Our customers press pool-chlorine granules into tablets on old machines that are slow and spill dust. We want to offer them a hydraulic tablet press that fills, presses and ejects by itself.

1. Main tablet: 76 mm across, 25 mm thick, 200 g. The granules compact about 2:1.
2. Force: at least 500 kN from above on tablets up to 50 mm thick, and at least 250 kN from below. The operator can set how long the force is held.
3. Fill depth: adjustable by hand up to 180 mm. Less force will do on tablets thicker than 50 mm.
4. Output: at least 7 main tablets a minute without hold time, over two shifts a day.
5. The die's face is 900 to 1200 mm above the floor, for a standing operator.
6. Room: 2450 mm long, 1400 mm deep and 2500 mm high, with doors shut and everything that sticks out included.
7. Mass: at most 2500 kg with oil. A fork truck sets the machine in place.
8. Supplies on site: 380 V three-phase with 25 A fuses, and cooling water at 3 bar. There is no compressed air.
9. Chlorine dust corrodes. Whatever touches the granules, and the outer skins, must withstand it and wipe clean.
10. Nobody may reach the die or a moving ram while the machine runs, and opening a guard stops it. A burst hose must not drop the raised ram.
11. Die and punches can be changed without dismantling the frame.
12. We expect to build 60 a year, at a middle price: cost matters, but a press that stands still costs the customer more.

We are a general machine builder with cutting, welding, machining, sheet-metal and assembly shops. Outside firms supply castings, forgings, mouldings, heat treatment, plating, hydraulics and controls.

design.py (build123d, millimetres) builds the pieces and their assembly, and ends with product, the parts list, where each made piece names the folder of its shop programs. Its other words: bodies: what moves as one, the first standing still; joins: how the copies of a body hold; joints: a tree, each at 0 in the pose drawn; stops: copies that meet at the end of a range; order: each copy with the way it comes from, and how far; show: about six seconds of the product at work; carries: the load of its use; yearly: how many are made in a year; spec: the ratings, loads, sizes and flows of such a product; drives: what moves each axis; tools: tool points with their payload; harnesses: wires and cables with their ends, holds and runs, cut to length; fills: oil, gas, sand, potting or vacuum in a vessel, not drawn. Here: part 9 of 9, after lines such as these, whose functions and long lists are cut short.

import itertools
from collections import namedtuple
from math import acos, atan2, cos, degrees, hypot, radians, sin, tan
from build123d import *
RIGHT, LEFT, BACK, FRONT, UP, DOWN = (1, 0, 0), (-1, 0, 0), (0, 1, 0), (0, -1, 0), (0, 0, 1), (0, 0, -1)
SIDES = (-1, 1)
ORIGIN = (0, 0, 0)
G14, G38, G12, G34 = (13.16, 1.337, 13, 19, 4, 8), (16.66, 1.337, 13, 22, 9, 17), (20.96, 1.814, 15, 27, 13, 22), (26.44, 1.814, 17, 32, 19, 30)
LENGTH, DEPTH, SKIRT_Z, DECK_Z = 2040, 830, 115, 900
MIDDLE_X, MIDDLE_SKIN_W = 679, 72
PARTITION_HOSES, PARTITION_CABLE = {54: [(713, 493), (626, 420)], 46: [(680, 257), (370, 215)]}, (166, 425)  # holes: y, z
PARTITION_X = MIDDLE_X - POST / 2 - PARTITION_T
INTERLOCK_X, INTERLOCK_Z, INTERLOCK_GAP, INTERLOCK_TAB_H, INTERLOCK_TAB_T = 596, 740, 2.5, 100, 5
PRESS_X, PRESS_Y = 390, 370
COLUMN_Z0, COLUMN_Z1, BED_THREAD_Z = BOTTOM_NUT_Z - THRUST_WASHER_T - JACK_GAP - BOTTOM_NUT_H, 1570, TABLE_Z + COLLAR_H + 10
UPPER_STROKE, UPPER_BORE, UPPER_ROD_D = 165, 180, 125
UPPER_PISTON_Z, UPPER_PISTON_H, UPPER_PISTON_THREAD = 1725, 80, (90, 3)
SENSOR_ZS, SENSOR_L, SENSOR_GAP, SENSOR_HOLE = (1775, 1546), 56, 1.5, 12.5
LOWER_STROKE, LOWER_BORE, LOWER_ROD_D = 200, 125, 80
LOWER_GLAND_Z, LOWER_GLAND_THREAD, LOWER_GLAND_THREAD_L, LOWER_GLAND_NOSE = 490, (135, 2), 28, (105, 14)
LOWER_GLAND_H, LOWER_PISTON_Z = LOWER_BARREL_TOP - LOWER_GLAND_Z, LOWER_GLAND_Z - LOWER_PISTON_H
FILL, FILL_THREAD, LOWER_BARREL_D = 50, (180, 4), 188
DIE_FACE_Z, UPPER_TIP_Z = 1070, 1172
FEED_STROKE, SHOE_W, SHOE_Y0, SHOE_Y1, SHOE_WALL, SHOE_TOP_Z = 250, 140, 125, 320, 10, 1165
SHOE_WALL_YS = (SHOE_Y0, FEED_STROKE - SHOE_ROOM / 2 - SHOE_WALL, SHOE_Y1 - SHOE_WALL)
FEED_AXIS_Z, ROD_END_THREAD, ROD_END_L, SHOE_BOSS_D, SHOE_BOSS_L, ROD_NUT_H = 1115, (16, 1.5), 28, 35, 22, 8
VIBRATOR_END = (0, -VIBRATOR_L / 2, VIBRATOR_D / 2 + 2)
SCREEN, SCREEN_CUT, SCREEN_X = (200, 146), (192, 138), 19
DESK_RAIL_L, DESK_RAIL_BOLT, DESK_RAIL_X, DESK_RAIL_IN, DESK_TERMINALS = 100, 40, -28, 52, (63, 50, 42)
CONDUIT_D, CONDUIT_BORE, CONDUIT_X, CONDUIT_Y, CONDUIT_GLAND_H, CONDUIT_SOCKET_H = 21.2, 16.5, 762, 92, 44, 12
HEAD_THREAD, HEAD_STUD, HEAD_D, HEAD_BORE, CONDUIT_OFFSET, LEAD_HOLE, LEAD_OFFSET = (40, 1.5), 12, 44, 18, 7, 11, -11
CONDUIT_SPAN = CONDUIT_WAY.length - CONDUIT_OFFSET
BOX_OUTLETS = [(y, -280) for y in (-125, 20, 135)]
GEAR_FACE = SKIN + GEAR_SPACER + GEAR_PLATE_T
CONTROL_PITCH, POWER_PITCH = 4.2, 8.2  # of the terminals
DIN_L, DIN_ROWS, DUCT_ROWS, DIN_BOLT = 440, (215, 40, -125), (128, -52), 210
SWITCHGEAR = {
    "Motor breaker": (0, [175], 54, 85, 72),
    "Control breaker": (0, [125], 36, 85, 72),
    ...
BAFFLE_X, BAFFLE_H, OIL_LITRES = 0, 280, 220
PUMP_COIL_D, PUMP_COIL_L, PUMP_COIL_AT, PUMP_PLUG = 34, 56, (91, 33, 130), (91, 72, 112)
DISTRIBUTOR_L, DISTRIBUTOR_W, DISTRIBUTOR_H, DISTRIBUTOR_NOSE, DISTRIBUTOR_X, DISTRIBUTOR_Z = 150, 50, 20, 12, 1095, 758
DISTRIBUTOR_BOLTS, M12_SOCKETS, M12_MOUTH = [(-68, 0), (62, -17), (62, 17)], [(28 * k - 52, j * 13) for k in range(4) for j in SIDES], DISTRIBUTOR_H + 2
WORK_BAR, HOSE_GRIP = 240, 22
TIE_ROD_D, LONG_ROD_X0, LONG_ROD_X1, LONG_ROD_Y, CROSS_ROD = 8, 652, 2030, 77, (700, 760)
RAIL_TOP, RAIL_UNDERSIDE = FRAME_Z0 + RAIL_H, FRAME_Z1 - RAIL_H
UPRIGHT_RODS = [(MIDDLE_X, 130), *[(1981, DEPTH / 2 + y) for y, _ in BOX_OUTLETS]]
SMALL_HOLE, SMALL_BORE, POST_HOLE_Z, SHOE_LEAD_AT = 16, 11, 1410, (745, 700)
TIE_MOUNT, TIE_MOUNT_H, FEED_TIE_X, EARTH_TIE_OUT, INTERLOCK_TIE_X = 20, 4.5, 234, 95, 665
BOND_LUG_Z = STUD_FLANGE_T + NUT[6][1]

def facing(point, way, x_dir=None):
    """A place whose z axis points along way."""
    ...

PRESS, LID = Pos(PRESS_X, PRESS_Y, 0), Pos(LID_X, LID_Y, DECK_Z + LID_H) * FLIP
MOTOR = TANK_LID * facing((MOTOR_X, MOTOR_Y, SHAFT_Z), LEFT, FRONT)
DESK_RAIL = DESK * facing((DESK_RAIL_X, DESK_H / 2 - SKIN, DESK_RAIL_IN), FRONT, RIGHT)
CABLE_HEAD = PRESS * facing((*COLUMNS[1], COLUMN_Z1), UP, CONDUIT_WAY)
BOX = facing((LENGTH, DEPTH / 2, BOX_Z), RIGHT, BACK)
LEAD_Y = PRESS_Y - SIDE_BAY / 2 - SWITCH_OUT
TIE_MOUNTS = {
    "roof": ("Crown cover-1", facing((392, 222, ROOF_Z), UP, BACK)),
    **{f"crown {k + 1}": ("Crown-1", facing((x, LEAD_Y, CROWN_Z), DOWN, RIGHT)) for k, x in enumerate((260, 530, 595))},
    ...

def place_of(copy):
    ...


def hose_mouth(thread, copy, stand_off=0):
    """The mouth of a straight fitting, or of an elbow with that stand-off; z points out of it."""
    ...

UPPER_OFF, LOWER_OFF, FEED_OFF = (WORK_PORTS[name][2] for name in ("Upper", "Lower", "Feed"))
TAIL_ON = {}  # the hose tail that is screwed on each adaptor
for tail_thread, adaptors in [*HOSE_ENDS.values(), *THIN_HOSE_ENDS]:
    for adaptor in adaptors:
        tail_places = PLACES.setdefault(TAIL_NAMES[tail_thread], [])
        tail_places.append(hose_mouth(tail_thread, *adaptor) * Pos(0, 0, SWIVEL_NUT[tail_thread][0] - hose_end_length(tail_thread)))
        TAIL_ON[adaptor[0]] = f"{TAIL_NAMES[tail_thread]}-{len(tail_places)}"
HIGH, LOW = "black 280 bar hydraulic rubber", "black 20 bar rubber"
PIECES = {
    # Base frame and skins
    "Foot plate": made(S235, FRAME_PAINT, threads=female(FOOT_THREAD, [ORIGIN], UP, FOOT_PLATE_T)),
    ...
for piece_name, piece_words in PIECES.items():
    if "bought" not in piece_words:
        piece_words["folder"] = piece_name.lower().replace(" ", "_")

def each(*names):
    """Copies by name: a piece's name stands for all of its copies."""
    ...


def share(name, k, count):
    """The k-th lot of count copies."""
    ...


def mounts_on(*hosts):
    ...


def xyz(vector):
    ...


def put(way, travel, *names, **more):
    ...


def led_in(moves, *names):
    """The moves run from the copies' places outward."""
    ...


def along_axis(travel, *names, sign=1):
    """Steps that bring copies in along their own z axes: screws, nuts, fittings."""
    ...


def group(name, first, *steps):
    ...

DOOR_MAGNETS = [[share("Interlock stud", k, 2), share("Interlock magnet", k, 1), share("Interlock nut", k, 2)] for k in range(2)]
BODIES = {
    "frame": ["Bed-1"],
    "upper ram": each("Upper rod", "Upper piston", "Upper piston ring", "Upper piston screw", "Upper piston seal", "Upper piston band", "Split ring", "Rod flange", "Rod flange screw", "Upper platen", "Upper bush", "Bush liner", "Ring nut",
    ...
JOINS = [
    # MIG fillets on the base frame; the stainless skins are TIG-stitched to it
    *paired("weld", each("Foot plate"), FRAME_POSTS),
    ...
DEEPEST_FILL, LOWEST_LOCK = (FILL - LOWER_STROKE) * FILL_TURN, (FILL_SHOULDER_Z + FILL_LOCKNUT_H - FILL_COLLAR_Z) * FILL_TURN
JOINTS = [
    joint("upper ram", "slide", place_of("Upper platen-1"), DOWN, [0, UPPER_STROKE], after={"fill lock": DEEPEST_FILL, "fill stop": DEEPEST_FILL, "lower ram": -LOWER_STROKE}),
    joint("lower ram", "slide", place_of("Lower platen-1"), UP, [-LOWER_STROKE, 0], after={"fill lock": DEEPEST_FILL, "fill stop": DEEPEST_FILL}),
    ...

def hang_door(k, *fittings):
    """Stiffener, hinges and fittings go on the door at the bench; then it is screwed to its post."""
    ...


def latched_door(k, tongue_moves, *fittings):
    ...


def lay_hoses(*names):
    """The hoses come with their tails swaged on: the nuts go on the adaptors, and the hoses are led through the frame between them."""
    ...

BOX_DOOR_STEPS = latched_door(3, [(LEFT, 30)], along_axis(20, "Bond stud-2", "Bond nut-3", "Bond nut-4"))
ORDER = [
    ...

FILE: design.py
    *group("earth stud", "Earth stud", put(FRONT, 30, "Earth nut-2")),
    *put(BACK, 30, "@earth stud"),
    *along_axis(25, "Mains gland", "Mains locknut", "Earth nut-1"),
    *group("switchgear", "Gear plate", put(RIGHT, 30, "Mounting rail", "Upper duct", "Lower duct", *mounts_on("Gear plate")), along_axis(70, "Rail screw"), put(RIGHT, 80, *SWITCHGEAR)),
    *put(RIGHT, 150, "@switchgear"),
    *along_axis(20, mounts_on("Back pane", "Rear right post", "Deck", "Middle skin"), "Gear plate screw"),
    *put(BACK, 40, "Isolator bezel", "Isolator knob"),
    *led_in([(FRONT, 22), (RIGHT, 120)], "Isolator"),
    # Panels, doors and lid
    *put(RIGHT, 90, "Duct cover"),
    *put(BACK, 40, "Control box back"),
    *along_axis(15, "Back screw"),
    *group("rear panel", "Rear panel", put(FRONT, 30, "Long stiffener-2"), put(BACK, 20, "Hose grommet", "Lead grommet"), along_axis(35, "Water bulkhead", "Bulkhead nut")),
    *put(BACK, 80, "@rear panel"),
    *group("tail cover", "Tail cover", put(UP, 20, "Position switch-3", *mounts_on("Tail cover")), along_axis(60, "Switch nut-5", "Switch nut-6")),
    *led_in([(BACK, 150), (UP, 150), (BACK, 400)], "@tail cover"),
    *along_axis(15, "Tail cover screw"),
    *lay_hoses("Water hose"),
    *along_axis(40, "Narrow door seal", "Wide door seal", sign=-1),
    *latched_door(0, [(BACK, 70), (LEFT, 700)], along_axis(25, *DOOR_MAGNETS[0])),
    *latched_door(1, [(FRONT, 70), (LEFT, 700)], along_axis(25, *DOOR_MAGNETS[1])),
    *latched_door(2, [(BACK, 100), (RIGHT, 8), (UP, 500)], put(FRONT, 20, "Gauge trim", "Level trim")),
    *group("end panel", "End panel", put(RIGHT, 30, "Short stiffener-3")),
    *put(LEFT, 50, "@end panel"),
    *along_axis(20, "Panel screw"),
    BOX_DOOR_STEPS[0],
    *group("box front", "Box rim", put(LEFT, 30, "Box seal frame"), put(RIGHT, 40, "Box door seal"), BOX_DOOR_STEPS[1:], along_axis(30, "Rim nut")),
    *put(RIGHT, 20, "Rim gasket"),
    *put(RIGHT, 60, "@box front"),
    *along_axis(15, "Rim screw"),
    *along_axis(20, "Door switch", "Door switch screw"),
    *[step for k in range(2) for step in hang_door(4 + k, along_axis(20, share("Door knob", k, 1), share("Knob screw", k, 2)))],
    *[step for k in range(2) for step in hang_door(6 + k, along_axis(25, share("Door magnet", k, 1), share("Magnet screw", k, 2), share("Magnet nut", k, 2)))],
    *group("lid", "Lid", put(DOWN, 90, *share("Long stiffener", 1, 2))),
    *put(UP, 150, "@lid"),
]


def wire_end(copy, by, at, out, row=None, **more):
    """at, out and row are in the copy's own coordinates."""
    end = place_of(copy) * facing(at, out, row)
    return {"on": copy, "by": by, "at": xyz(end.position), "out": xyz(end.z_axis.direction), **({"row": xyz(end.x_axis.direction)} if row else {}), **more}


def terminals(name, outlet, pitch):
    """The terminals that stand over that outlet of the electrical box."""
    _, (along,), _, height, _ = SWITCHGEAR[name]
    return wire_end(f"{name}-1", "ferrule", (BOX_OUTLETS[outlet][0] - along, -height / 2, 20), FRONT, RIGHT, pitch=pitch, fitted_in_place=True)


def plugs(*names, **more):
    return {f"{name} plug": wire_end("Distributor-1", "M12 4", (*M12_SOCKETS[SOCKET_USE.index(name)], M12_MOUTH), UP, RIGHT, keyed="numbered sleeves", **more) for name in names}


def tie(copy, at, along):
    return {"tie": copy, "at": xyz(at), "along": xyz(along)}


def on_mounts(d, *names):
    """Ties that hold a bundle of that diameter on the mounts named."""
    return {name: tie(copy, (place * Pos(0, 0, TIE_MOUNT_H + d / 2)).position, place.x_axis.direction) for copy, (name, (_, place)) in zip(each("Tie mount"), TIE_MOUNTS.items()) if name in names}


def breakout(at, along, **more):
    return {"at": xyz(at), "along": xyz(along), **more}


def cable(start, kind, d, amps, nets, to, pins, heavier=None):
    """The cores take the first end's pins in turn, and the given pins at the other; heavier: colour, size and amps of the nets that differ."""
    own = {"PE": ("green-yellow", 0), **(heavier or {})}
    cores = [[net, str(k + 1), str(pin), *(own.get(net) or (CORE_COLOURS[k], amps))] for k, (net, pin) in enumerate(zip(nets.split(), pins))]
    return {"kind": kind, "d": d, "from": start, "to": to, "cores": cores}


def to_terminals(*rows, to="box", first=1):
    """Each row: end, kind, diameter, amps, nets and any heavier cores; the cores take the terminals in turn."""
    ways = itertools.count(first)
    return [cable(*row[:5], to, ways, *row[5:]) for row in rows]


def switch_leads(*nets):
    return [cable(net, "3x0.25 cable", 3.5, 0.02, f"+24V 0V {net}", f"{net} plug", (1, 3, 4)) for net in nets]


def position_switches(*nets):
    return {net: wire_end(f"Position switch-{POSITIONS.index(net) + 1}", "lead", (0, 0, SENSOR_L), UP) for net in nets} | plugs(*nets, fitted_in_place=True)


def down_to_box(outlet, off):
    x, y = UPRIGHT_RODS[outlet + 1]
    return {name: tie(f"Upright cable rod-{outlet + 2}", (x + off, y, z), DOWN) for name, z in (("drop", 600), ("low", 330))}


def along_front(xs, off, first=1):
    """Ties that hold a bundle so far beside and below the long rod."""
    return {f"t{k}": tie("Long cable rod-1", (x, LONG_ROD_Y + off, RAIL_UNDERSIDE - 3 - abs(off)), RIGHT) for k, x in enumerate(xs, first)}


def tied(*via):
    return {"via": list(via), "cover": "ties"}


def hose(name, thread, start, *via_and_end, grommet=None):
    """A thin hose; an end is a straight fitting's copy, or an elbow's copy and stand-off."""
    def fitted(copy, *stand_off):
        mouth = hose_mouth(thread, copy, *stand_off)
        return {"on": TAIL_ON.get(copy, copy), "by": "fitting", "at": xyz(mouth.position), "out": xyz(mouth.z_axis.direction)}

    *via, end = via_and_end
    return {"name": name, "after": "@rear panel", "ends": {"a": fitted(*start), "b": fitted(*end)}, "holds": {"panel": breakout(place_of(grommet).position, BACK, by=grommet)} if grommet else {},
            "runs": [["a", *via, "b"]], "cables": [{"kind": f"{HIGH} hose {thread[5]}x{thread[4]}", "d": thread[5], "from": "a", "to": "b"}]}


def valve_cord(name, copy, size, *runs, **others):
    """From one socket of the distributor to the coils of a valve, and to any other coil (its end and amps); the cables leave the coils' plugs toward the front."""
    reach, height = (76, 92) if size == 10 else (59, 68)
    coils = {name: 1} if name in COILS else {f"{name}_A": -1, f"{name}_B": 1}
    loads = {coil: (wire_end(copy, "lead", (0, side * reach - 15, height), FRONT), 1.6) for coil, side in coils.items()} | others
    return {"name": f"{name.capitalize()} valve cord", "after": "@power unit", "runs": [[f"{name} plug", *run, coil] for coil, run in zip(loads, runs)],
            "ends": {**plugs(name), **{coil: end for coil, (end, _) in loads.items()}},
            "cables": [cable(coil, "2x0.34 cable", 4.6, loads[coil][1], f"{coil} 0V", f"{name} plug", (pin, 3)) for coil, pin in zip(loads, (4, 2))]}


# Supplies: 380 V three-phase, 25 A, by the mains gland to the isolator; 24 V 10 A from the power supply; oil at 240 bar, 88 l/min at most, from the pump; cooling water at 3 bar by the rear bulkheads.
# Motor, 15 A: motor breaker, two contactors in series and overload relay; cable 4 x 4 mm2 through the rearmost outlet of the box.
# Seven solenoids, 1.6 A each and three at a time: relay bank, fed through the safety relay; the distributor's cable through the middle outlet, then cords 2 x 0.34 mm2 to the valves' plugs.
# Position switches (by the distributor), pressure transducer, touch panel, start button and selector: controller.
# Spout vibrator, 0.35 A: an output of the controller, by the second signal of the shoe switch's socket.
# Pump's flow solenoid, 0.6 A: the controller's proportional output, by the second signal of the unloading valve's socket. It gives 88 l/min to press, 55 to lift, 60 to eject and 38 to lower, and ramps down before each stop.
# Stop button, door switches and door catch (in series at the desk terminals), then the interlock switches: two loops, A and B, to the safety relay.
# What stands above the deck is reached through the cable column and the conduit, save the shoe switch and the vibrator, whose leads run down behind the guard.
CORE_COLOURS = "brown blue black white grey pink red violet green yellow orange grey-pink red-blue white-green brown-green".split()
COILS, POSITIONS = "FEED_A FEED_B LOWER_A LOWER_B UPPER_A UPPER_B LOAD".split(), "RAM_UP RAM_DOWN SHOE_BACK EJECTED".split()
SOCKET_USE = ["FEED", "LOWER", *POSITIONS, "UPPER", "LOAD"]
GUARD_CABLE = ("4x0.25 cable", 4.2, 0.05)
CONDUIT_MIDDLE = [(CONDUIT_SPAN, 1540), (190, 1575), (127, 1616), (62, 1626), (15, 1609), (0, 1578), (0, 1556)]
BUTTON_WIRES = [("+24V", "start.1", "front row.1"), ("START", "start.2", "front row.2"), ("+24V", "mode.1", "front row.3"), ("AUTO", "mode.2", "front row.4"),
                ("A0", "stop.1", "front row.5"), ("A1", "stop.2", "back row.13"), ("B0", "stop.3", "front row.6"), ("B1", "stop.4", "back row.14")]
DESK_CABLES = [
    ("back row", "8x0.25 cable", 6.2, 0.05, "+24V START +24V AUTO A0 B0 A4 B4"),
    ("panel", "6x0.25 screened twisted-pair cable", 6, 0.4, "+24V 0V RS485A RS485B GND PE"),
]
HEAD_HARNESS = {
    "name": "Head",
    "after": "Gear plate screw-1",
    "ends": {
        "box": terminals("Control terminals", 0, CONTROL_PITCH),
        **position_switches("RAM_UP", "RAM_DOWN"),
        **{name: wire_end(f"Door switch-{k + 1}", "screw", ORIGIN, DOWN, BACK, pitch=2.5) for k, name in enumerate(("left", "right"))},
        "catch": wire_end("Door catch-1", "screw", (50, 0, 11), RIGHT, BACK, pitch=2.5),
        "panel": wire_end("Touch panel-1", "pluggable 3.81 6", (60, SCREEN_CUT[1] / 2 - 0.2, 20), BACK, RIGHT, fitted_in_place=True),
        **{name: wire_end("Desk terminals-1", "ferrule", (0, j * 19, 0.7 * DESK_TERMINALS[2]), UP, RIGHT, pitch=CONTROL_PITCH, fitted_in_place=True) for name, j in zip(("front row", "back row"), SIDES)},
        **{name: wire_end(f"Contact block-{k + 1}", "ferrule", (15, 0, 41), RIGHT, BACK, pitch=8) for k, name in enumerate(("start", "mode", "stop"))},
    },
    "holds": {
        **on_mounts(4.2, "roof", "crown 1"),
        **on_mounts(8.4, "crown 2", "crown 3"),
        **on_mounts(7, "gauges 1", "gauges 2"),
        "leads": breakout((CABLE_HEAD * Pos(LEAD_OFFSET, 0, 22)).position, DOWN),
        "post": breakout((678, LEAD_Y, POST_HOLE_Z), RIGHT),
        "desk": breakout((CONDUIT_X, CONDUIT_Y, 1482), UP),
        "loom": breakout((825, 100, 1385), DOWN),
        "rows": breakout((DESK_RAIL * Pos(0, 0, 110)).position, DOWN),
        "column": breakout((CABLE_HEAD * Pos(0, 0, -110)).position, DOWN),
        **{name: tie("Upright cable rod-1", (MIDDLE_X + 10, UPRIGHT_RODS[0][1] + 5, z), UP) for name, z in (("foot", 520), ("riser", 640))},
        **along_front((830, 1170, 1510, 1850), -8),
        **down_to_box(0, 11),
    },
    "runs": [
        {"via": ["RAM_UP", 0, [499, 339, 1774], [499, 322, 1735], [528, 282, 1650], [505, 232, 1568], [455, 185, 1524], [392, 185, 1512], "roof"], "dressed": True},
        ["roof", 295, [430, 252, 1513], [492, 228, 1535], [515, 208, 1595], [540, 192, 1626], "leads"],
        ["RAM_DOWN", 260, [510, 318, 1546], [508, 250, 1570], [522, 212, 1612], [545, 192, 1632], "leads", 140, "column"],
        ["left", 400, [120, LEAD_Y, 1195], [125, LEAD_Y, 1380], [160, LEAD_Y, POST_HOLE_Z], "crown 1", 272, "crown 2", 66, "crown 3", 86, [625, LEAD_Y, POST_HOLE_Z], "post"],
        ["catch", 102, "crown 2"],
        ["right", 290, [660, LEAD_Y, 1195], [650, LEAD_Y, 1380], "post", 175, [735, 106, 1414], [795, 108, 1420], "loom"],
        ["panel", 390, [937, 85, 1250], [930, 115, 1320], [850, 118, 1440], "desk"],
        ["desk", 125, [795, 98, 1440], "loom", 46, "rows"],
        ["start", 75, "loom"],
        ["mode", 85, [805, 90, 1368], "rows"],
        ["stop", 115, [785, 90, 1330], [810, 95, 1362], "rows"],
        *[["rows", 82, end] for end in ("front row", "back row")],
        {"via": ["desk", 460, *[xyz((place_of("Conduit-1") * Pos(x, 0, z - COLUMN_Z1)).position) for x, z in CONDUIT_MIDDLE], "column"], "cover": "tape"},
        tied("column", 1255, [570, 175, 500], [605, 172, 425], [PARTITION_X, *PARTITION_CABLE], [680, 152, 455], "foot", 121, "riser", 280, [705, 132, 705], [745, 112, 765], [785, 80, 825], "t1", 342, "t2", 342, "t3", 342, "t4", 420, [1950, 130, 800],
             [1990, 260, 700], "drop", 275, "low", 290, [2040, 290, 226], "box"),
        ["t1", 145, [910, 100, 808], "gauges 1", 76, "gauges 2"],
        ["gauges 2", 165, [1075, 135, 803], [1075, 185, 795], "RAM_UP plug"],
        ["gauges 2", 205, [1082, 135, 803], [1082, 198, 778], "RAM_DOWN plug"],
    ],
    "cables": [
        *to_terminals(*DESK_CABLES),
        *to_terminals(("right", *GUARD_CABLE, "A4 B4 A3 B3"), ("left", *GUARD_CABLE, "A2 B2 A1 B1"), to="front row", first=7),
        *to_terminals(("catch", *GUARD_CABLE, "A3 B3 A2 B2"), to="back row", first=9),
        *switch_leads("RAM_UP", "RAM_DOWN"),
    ],
    "wires": [[*wire, "0.25 mm2 blue", 0.05] for wire in BUTTON_WIRES],
}

CABINET_CABLES = [
    ("distributor", "19x0.5 cable", 10.9, 1.6, " ".join(["+24V", "0V", *COILS, *POSITIONS, "SHAKE", "FLOW", "PE"]), {"+24V": ("brown 1 mm2", 0.1), "0V": ("blue 1 mm2", 5.9)}),
    ("pressure", "2x0.25 screened cable", 4.5, 0.02, "+24V PRESSURE"),
    ("front door", *GUARD_CABLE, "A4 B4 A5 B5"),
    ("back door", *GUARD_CABLE, "A5 B5 A6 B6"),
]
CABINET_HARNESS = {
    "name": "Cabinet",
    "after": "Tail cover screw-1",
    "ends": {
        "box": terminals("Control terminals", 1, CONTROL_PITCH),
        "distributor": wire_end("Distributor-1", "lead", (DISTRIBUTOR_L / 2 + DISTRIBUTOR_NOSE, 0, DISTRIBUTOR_H / 2), RIGHT),
        "pressure": wire_end("Pressure transducer-1", "M12 4", (0, 0, 64), UP, RIGHT),
        **position_switches("SHOE_BACK", "EJECTED"),
        "vibrator": wire_end("Vibrator-1", "M8 4", VIBRATOR_END, FRONT, RIGHT),
        **{name: wire_end(f"Interlock switch-{k + 1}", "lead", ORIGIN, DOWN) for k, name in enumerate(("front door", "back door"))},
    },
    "holds": {
        **on_mounts(3.5, "tail"),
        **on_mounts(6, "pane", "guard", "deck", "skin"),
        **on_mounts(4.2, "front post", "back post"),
        **on_mounts(10.9, "gauges 3"),
        **{f"c{k + 1}": tie("Cross cable rod-1", (CROSS_ROD[0] + 9, 680 - 135 * k, CROSS_ROD[1]), FRONT) for k in range(4)},
        **along_front((755,), 5.5, first=0),
        **along_front((900, 1040, 1170, 1280), 7),
        **along_front((1400, 1545, 1690, 1830), 9.5, first=5),
        **down_to_box(1, 13),
    },
    "runs": [
        ["SHOE_BACK", 160, [395, 895, 1248], [425, 870, 1205], "tail", 225, [500, 750, 1185], "pane", 195, [645, 712, 1085], "guard", 148, [674, 722, 928], "deck", 150, [MIDDLE_X, 840, 890], "skin", 345,
         [705, 868, 725], [SHOE_LEAD_AT[0], DEPTH, SHOE_LEAD_AT[1]], "c1"],
        ["vibrator", 245, [522, 752, 1270], [505, 728, 1170], "pane"],
        ["back door", 105, [610, 760, INTERLOCK_Z], "back post", 105, [703, 730, 746], "c1", 137, "c2", 137, "c3", 137, "c4"],
        ["EJECTED", 146, [725, 345, 812], "c4", 325, [750, 160, 778], [830, 102, 826], "t1"],
        ["front door", 115, [610, 70, 742], "front post", 125, [705, 84, 822], "t0", 146, "t1", 142, "t2", 132, "t3", 112, "t4", 122, "t5"],
        ["t2", 195, [1095, 125, 822], [1099, 185, 800], "SHOE_BACK plug"],
        ["t2", 240, [1102, 125, 822], [1108, 198, 785], "EJECTED plug"],
        ["pressure", 295, [1170, 122, 690], [1198, 126, 790], "t4"],
        ["distributor", 69, "gauges 3", 173, [1310, 104, 828], "t5"],
        tied("t5", 147, "t6", 147, "t7", 142, "t8", 550, [1920, 170, 825], [1985, 400, 730], "drop", 275, "low", 292, [2040, 435, 226], "box"),
    ],
    "cables": [*to_terminals(*CABINET_CABLES), *switch_leads("SHOE_BACK", "EJECTED"), cable("vibrator", "2x0.25 cable", 3.5, 0.35, "SHAKE 0V", "SHOE_BACK plug", (2, 3))],
}

VALVE_CORDS = [
    valve_cord("FEED", "Feed valve-1", 6, (265, [1036, 178, 805], [985, 160, 822], [945, 160, 860], [920, 185, 880]), (360, [1042, 184, 808], [985, 170, 826], [945, 200, 868], [936, 290, 882])),
    valve_cord("LOWER", "Ram valve-2", 10, (283, [1038, 205, 780], [1036, 192, 895], [1010, 182, 927]), (350, [1046, 210, 780], [1040, 240, 900], [1015, 305, 926])),
    valve_cord("UPPER", "Ram valve-1", 10, (225, [1130, 182, 805], [1132, 180, 890], [1110, 184, 925]), (330, [1138, 186, 805], [1138, 215, 895], [1118, 295, 926])),
    valve_cord("LOAD", "Unloading valve-1", 10, (305, [1142, 205, 768], [1160, 240, 850], [1185, 305, 878]), (415, [1136, 205, 760], [1141, 250, 790], [1141, 380, 858], [1150, 455, 892]),
               FLOW=(wire_end("Pump-1", "lead", PUMP_PLUG, BACK), 0.6)),
]

MOTOR_HARNESS = {
    "name": "Motor",
    "after": "Gear plate screw-1",
    "ends": {"box": terminals("Power terminals", 2, POWER_PITCH), "motor": wire_end("Motor-1", "lead", (0, 158, -225), DOWN)},
    "holds": down_to_box(2, 10),
    "runs": [["motor", 620, [1850, 575, 925], [1935, 580, 820], [1992, 572, 700], "drop", 275, "low", 295, [2040, 550, 226], "box"]],
    "cables": to_terminals(("motor", "4x4 600 V cable", 11.4, 15, "U V W PE")),
}


def in_box(along, up, out=GEAR_FACE + 30):
    return xyz((BOX * Pos(along, up, out)).position)


def clamps(copy, side, pitch, along=0, out=30):
    """A row of screw clamps on the upper (1) or lower (-1) face of a device on a rail."""
    height = SWITCHGEAR[copy.rpartition("-")[0]][3]
    return wire_end(copy, "ferrule", (along, side * height / 2, out), (0, side, 0), RIGHT, pitch=pitch)


def link(name, nets, wire, amps, start, *via_and_end, holds=None):
    """Single wires, dressed along the points and cut to suit."""
    *via, end = via_and_end
    cover = {"cover": "ties"} if len(nets.split()) > 1 else {}
    return {"name": name, "after": "Isolator-1", "ends": {"a": start, "b": end}, "holds": holds or {}, "runs": [{"via": ["a", 0, *via, "b"], "dressed": True, **cover}],
            "wires": [[net, f"a.{k + 1}", f"b.{k + 1}", wire, amps] for k, net in enumerate(nets.split())]}


def chained(nets_by_end):
    """Wires that lead each net from end to end; within a terminal block, like nets have plug-in bridges."""
    last, wires = {}, []
    for end, nets in nets_by_end.items():
        for k, net in enumerate(nets.split()):
            if net in last and not last[net].startswith(f"{end}."):
                wires.append([net, last[net], f"{end}.{k + 1}", *WIRE_SIZES.get(net, ("0.5 mm2 blue", 0.3))])
            last[net] = f"{end}.{k + 1}"
    return wires


UPPER_DUCT, LOWER_DUCT = DUCT_ROWS
PHASE, SMALL_PHASE = ("4 mm2 black 600 V", 15), ("1.5 mm2 black 600 V", 1)
ISOLATOR_CLAMPS = [wire_end("Isolator-1", "ferrule", (-14, side * 35, 40), (0, side, 0), UP, pitch=12) for side in SIDES]
POWER_LINKS = [
    link("Mains", "L1 L2 L3", *PHASE, clamps("Power terminals-1", 1, POWER_PITCH, 20, 20), in_box(200, LOWER_DUCT), in_box(250, -20), in_box(250, 260), in_box(270, 292, 56), ISOLATOR_CLAMPS[1]),
    link("Isolated mains", "1L1 1L2 1L3", *PHASE, ISOLATOR_CLAMPS[0], in_box(270, UPPER_DUCT, 60), in_box(195, UPPER_DUCT, 55), clamps("Motor breaker-1", -1, 18)),
    link("Control feed", "1L1 1L2", *PHASE, clamps("Motor breaker-1", -1, 18, -9, 45), in_box(166, UPPER_DUCT + 4, 59), in_box(125, UPPER_DUCT + 4, 59), clamps("Control breaker-1", -1, 18, 0, 45)),
    link("Supply feed", "5L1 5L2", *SMALL_PHASE, clamps("Control breaker-1", 1, 18, 0, 15), in_box(125, 300, 28), in_box(-150, 300, 28), clamps("Power supply-1", 1, 10, 0, 15)),
    link("Breaker bridge", "2L1 2L2 2L3", *PHASE, clamps("Motor breaker-1", 1, 18), in_box(175, 288), in_box(50, 288), clamps("Contactor-1", 1, 12)),
    link("Contactor bridge", "3L1 3L2 3L3", *PHASE, clamps("Contactor-1", -1, 12), in_box(50, UPPER_DUCT + 10), in_box(0, UPPER_DUCT + 10), clamps("Contactor-2", -1, 12)),
    link("Overload bridge", "4L1 4L2 4L3", *PHASE, clamps("Contactor-2", 1, 12), in_box(0, 288), in_box(-50, 288), clamps("Overload relay-1", 1, 12)),
    link("Motor feed", "U V W", *PHASE, clamps("Overload relay-1", -1, 12), in_box(-20, UPPER_DUCT, 23), in_box(FEED_TIE_X, UPPER_DUCT, 23), "feed 1", 0, "feed 2", 0, in_box(FEED_TIE_X, LOWER_DUCT, 23),
         in_box(155, LOWER_DUCT, 23), clamps("Power terminals-1", 1, POWER_PITCH, -21, 20), holds=on_mounts(8.7, "feed 1", "feed 2")),
    link("Earth", "PE", "4 mm2 green-yellow", 0, wire_end("Earth stud-1", "ring M6", ORIGIN, BACK, UP), in_box(-318, -295, 25), in_box(-250, -308, EARTH_TIE_OUT), "earth 1", 0, "earth 2", 0, "earth 3", 0,
         in_box(156, -308, EARTH_TIE_OUT), in_box(156, -200, 35), clamps("Power terminals-1", -1, POWER_PITCH, 4, 20), holds=on_mounts(4.2, "earth 1", "earth 2", "earth 3")),
]

DOOR_BOND = {
    "name": "Door bond",
    "after": "Rim screw-1",
    "ends": {end: wire_end(copy, "ring M6", (0, 0, BOND_LUG_Z), RIGHT, UP) for end, copy in zip(("box", "door"), each("Bond stud"))},
    "runs": [["box", 275, in_box(300, -175, 78), in_box(215, -150, 85), in_box(205, -100, 115), "door"]],
    "wires": [["PE", "box.1", "door.1", "4 mm2 green-yellow flex", 0]],
}

COIL_ORDERS = " ".join(f"Y{k + 1}" for k in range(len(COILS)))
CONTROL_NETS = {
    "supply": "+24V VALVE_24V 0V PE",
    "overload": "K_A COIL_A",
    "contactor 2": "COIL_B 0V",
    "contactor 1": "COIL_A 0V",
    "controller": f"+24V 0V RAM_UP RAM_DOWN START AUTO SHOE_BACK EJECTED PRESSURE GUARDED RS485A RS485B GND {COIL_ORDERS} Y8 SHAKE FLOW",
    "safety": "+24V 0V A0 A6 B0 B6 GUARDED VALVE_24V SAFE_24V COIL_B",
    "relays": f"0V SAFE_24V {COIL_ORDERS} Y8 {' '.join(COILS)} K_A",
    "cabinet": " ".join(row[4] for row in CABINET_CABLES),
    "head": " ".join(row[4] for row in DESK_CABLES),
}
WIRE_SIZES = {"+24V": ("0.75 mm2 red", 2), "0V": ("1.5 mm2 white", 7), "FLOW": ("0.5 mm2 blue", 0.6), "VALVE_24V": ("1.5 mm2 red", 5), "SAFE_24V": ("1.5 mm2 red", 5), "PE": ("1.5 mm2 green-yellow", 0)}
TERMINALS_AT = SWITCHGEAR["Control terminals"][1][0]
CONTROL_HARNESS = {
    "name": "Control",
    "after": "Isolator-1",
    "ends": {
        "supply": clamps("Power supply-1", -1, 8),
        **{end: clamps(copy, -1, 12, out=52) for end, copy in (("overload", "Overload relay-1"), ("contactor 2", "Contactor-2"), ("contactor 1", "Contactor-1"))},
        "controller": clamps("Controller-1", -1, 6.5),
        "safety": clamps("Safety relay-1", -1, 4.2),
        "relays": clamps("Relay bank-1", -1, 6.5),
        **{end: clamps("Control terminals-1", 1, CONTROL_PITCH, BOX_OUTLETS[k][0] - TERMINALS_AT, 20) for k, end in enumerate(("head", "cabinet"))},
    },
    "holds": {**{f"a{k + 1}": breakout(in_box(along, UPPER_DUCT - 6, 60), BACK) for k, along in enumerate((-180, -80, -25))},
              **{f"b{k + 1}": breakout(in_box(along, LOWER_DUCT), BACK) for k, along in enumerate((-170, -80, -35, 55))}},
    "runs": [
        *[{"via": via, "in": "Upper duct-1"} for via in (["contactor 1", 0, in_box(40, UPPER_DUCT - 6, 60), "a3", 0, "a2", 0, "a1"], ["contactor 2", 0, "a3"], ["overload", 0, "a2"], ["supply", 0, "a1"])],
        tied("a1", 290, in_box(-240, 100), in_box(-240, -25), "b1"),
        *[{"via": via, "in": "Lower duct-1"} for via in (["b1", 0, "b2", 0, "b3", 0, "b4", 0, in_box(100, LOWER_DUCT), "relays"], ["head", 0, "b1"], ["controller", 0, "b2"], ["safety", 0, "b3"], ["cabinet", 0, "b4"])],
    ],
    "wires": chained(CONTROL_NETS),
}

HOSES = [
    hose("Shoe forward line", G38, ("Feed elbow-1", FEED_OFF), 690, [775, 330, 750], "panel", 700, [745, 1000, 900], [590, 1080, 1045], ("Feed hose end-1",), grommet="Hose grommet-1"),
    hose("Shoe back line", G38, ("Feed elbow-2", FEED_OFF), 515, [800, 480, 770], "panel", 750, [810, 920, 690], [620, 930, 725], [470, 895, 900], ("Feed elbow-3", FEED_OFF), grommet="Hose grommet-2"),
    hose("Lower gauge line", G14, ("Gauge hose end-1",), 170, [1010, 175, 720], ("Gauge coupling-1",)),
    hose("Upper gauge line", G14, ("Gauge hose end-2",), 275, [1160, 175, 690], ("Gauge coupling-2",)),
]


def oil_way(fitting_copy, chamber, clear=12):
    return {"of": "mineral oil", "bar": WORK_BAR, "in": xyz((place_of(fitting_copy) * Pos(0, 0, -G34[2] - 7)).position), "out": xyz((PRESS * Pos(*chamber)).position), "bore": clear}


TOP_FORCE, BOTTOM_FORCE, FEED_FORCE = 588000, 294000, 5000
TABLET_T = 25
PRESSED = UPPER_TIP_Z - (DIE_FACE_Z - FILL + TABLET_T)

product = {
    "name": "Hydraulic tablet press, 60 t",
    "yearly": 60,
    "pieces": PIECES,
    "bodies": BODIES,
    "joins": JOINS,
    "joints": JOINTS,

    "stops": [
        {"joint": "upper ram", "at": 0, "between": ["Upper piston-1", "Upper barrel-1"]},
        {"joint": "upper ram", "at": UPPER_STROKE, "between": ["Upper piston-1", "Upper gland-1"]},
        {"joint": "lower ram", "at": 0, "between": ["Lower piston-1", "Lower gland-1"]},
        {"joint": "lower ram", "at": -LOWER_STROKE, "between": ["Lower platen-1", "Fill collar-1"]},
        {"joint": "fill lock", "at": LOWEST_LOCK, "between": ["Fill locknut-1", "Lower barrel-1"]},
        *[{"joint": "shoe", "at": at, "between": ["Feed rod-1", "Feed cylinder-1"]} for at in (0, FEED_STROKE)],
        *[{"joint": name, "at": 0, "between": [f"Door magnet-{k + 1}", f"Door switch-{k + 1}"]} for k, name in enumerate(("left guard", "right guard"))],
    ],
    "drives": [
        {"joint": "upper ram", "by": ["Upper barrel-1", "Upper piston-1"], "rated": TOP_FORCE, "peak": 636000, "speed": 57},
        {"joint": "lower ram", "by": ["Cylinder foot-1", "Lower piston-1"], "rated": BOTTOM_FORCE, "peak": 306000, "speed": 110},
        {"joint": "shoe", "by": ["Feed cylinder-1", "Feed rod-1"], "rated": FEED_FORCE, "peak": FEED_FORCE, "speed": 300},
        {"joint": "pump shaft", "by": ["Motor-1", "Motor shaft-1"], "rated": 49, "peak": 110, "speed": 8700},
    ],
    "tools": [
        {"on": "Upper punch-1", "at": [PRESS_X, PRESS_Y, UPPER_TIP_Z], "payload_kg": 30},
        {"on": "Lower punch-1", "at": [PRESS_X, PRESS_Y, DIE_FACE_Z], "payload_kg": 30},
        {"on": "Shoe wall-2", "at": [PRESS_X, PRESS_Y + SHOE_WALL_YS[1], FEED_AXIS_Z], "payload_kg": 1.5},
    ],
    "harnesses": [HEAD_HARNESS, CABINET_HARNESS, *VALVE_CORDS, MOTOR_HARNESS, CONTROL_HARNESS, *POWER_LINKS, DOOR_BOND, *HOSES],
    "fills": [{"in": "Tank shell-1", "of": "mineral oil", "litres": OIL_LITRES}],
    "carries": [{"on": ["Hopper-1"], "newtons": 280}],
    "order": ORDER,
    "show": [
        {"move": {"shoe": FEED_STROKE, "pump shaft": 720}, "seconds": 0.9},
        {"move": {"lower ram": -FILL, "pump shaft": 1080}, "seconds": 0.6},
        {"move": {"shoe": 0, "pump shaft": 1800}, "seconds": 0.9},
        {"move": {"upper ram": PRESSED, "pump shaft": 3600}, "seconds": 2.6},
        {"move": {"upper ram": 0, "pump shaft": 5040}, "seconds": 1.8},
        {"move": {"lower ram": 0, "pump shaft": 5400}, "seconds": 0.6},
    ],
    "spec": {
        "grams": 2200000,
        "volts": 380,
        "watts": 7500,
        "mates": [["Motor-1", "IEC 132 B5 motor", xyz(MOTOR.position), xyz(LEFT)], ["Bell housing-1", "IEC 132 B5 bell"], ["Bell housing-1", "SAE C mount"], ["Manifold-1", "NG10 subplate"], ["Manifold-1", "NG6 subplate"],
                  ["Manifold-1", "G3/4 port"], ["Upper barrel-1", "flange port 1"], ["Fascia-1", "22 hole"], ["Water bulkhead-1", "G1/2 male"]],
        "work": [
            {"drive": "upper ram", "by": "fluid", "out": "upper ram", "travel": UPPER_STROKE, "newtons": TOP_FORCE, "rated": 610000},
            {"drive": "lower ram", "by": "fluid", "out": "lower ram", "travel": LOWER_STROKE, "newtons": BOTTOM_FORCE, "rated": 306000},
            {"drive": "shoe", "by": "fluid", "out": "shoe", "travel": FEED_STROKE, "newtons": 500, "rated": FEED_FORCE},
        ],
        "flows": [
            oil_way("Upper elbow-1", (0, 0, UPPER_PISTON_Z + UPPER_PISTON_H + 10)),
            oil_way("Upper elbow-2", ((UPPER_BORE + UPPER_ROD_D) / 4, 0, UPPER_PISTON_Z - 50)),
            oil_way("Lower elbow-1", (0, 0, LOWER_PISTON_Z - 50)),
            oil_way("Lower elbow-2", ((LOWER_BORE + LOWER_GLAND_NOSE[0]) / 4, 0, LOWER_GLAND_Z + 7), 8),
        ],
        "loads": [{"in": "Upper barrel-1", "bar": WORK_BAR}, {"in": "Lower barrel-1", "bar": WORK_BAR}, {"in": "Return pipe-1", "bar": WORK_BAR}, {"in": "Pressure pipe-1", "bar": WORK_BAR}],
    },
}
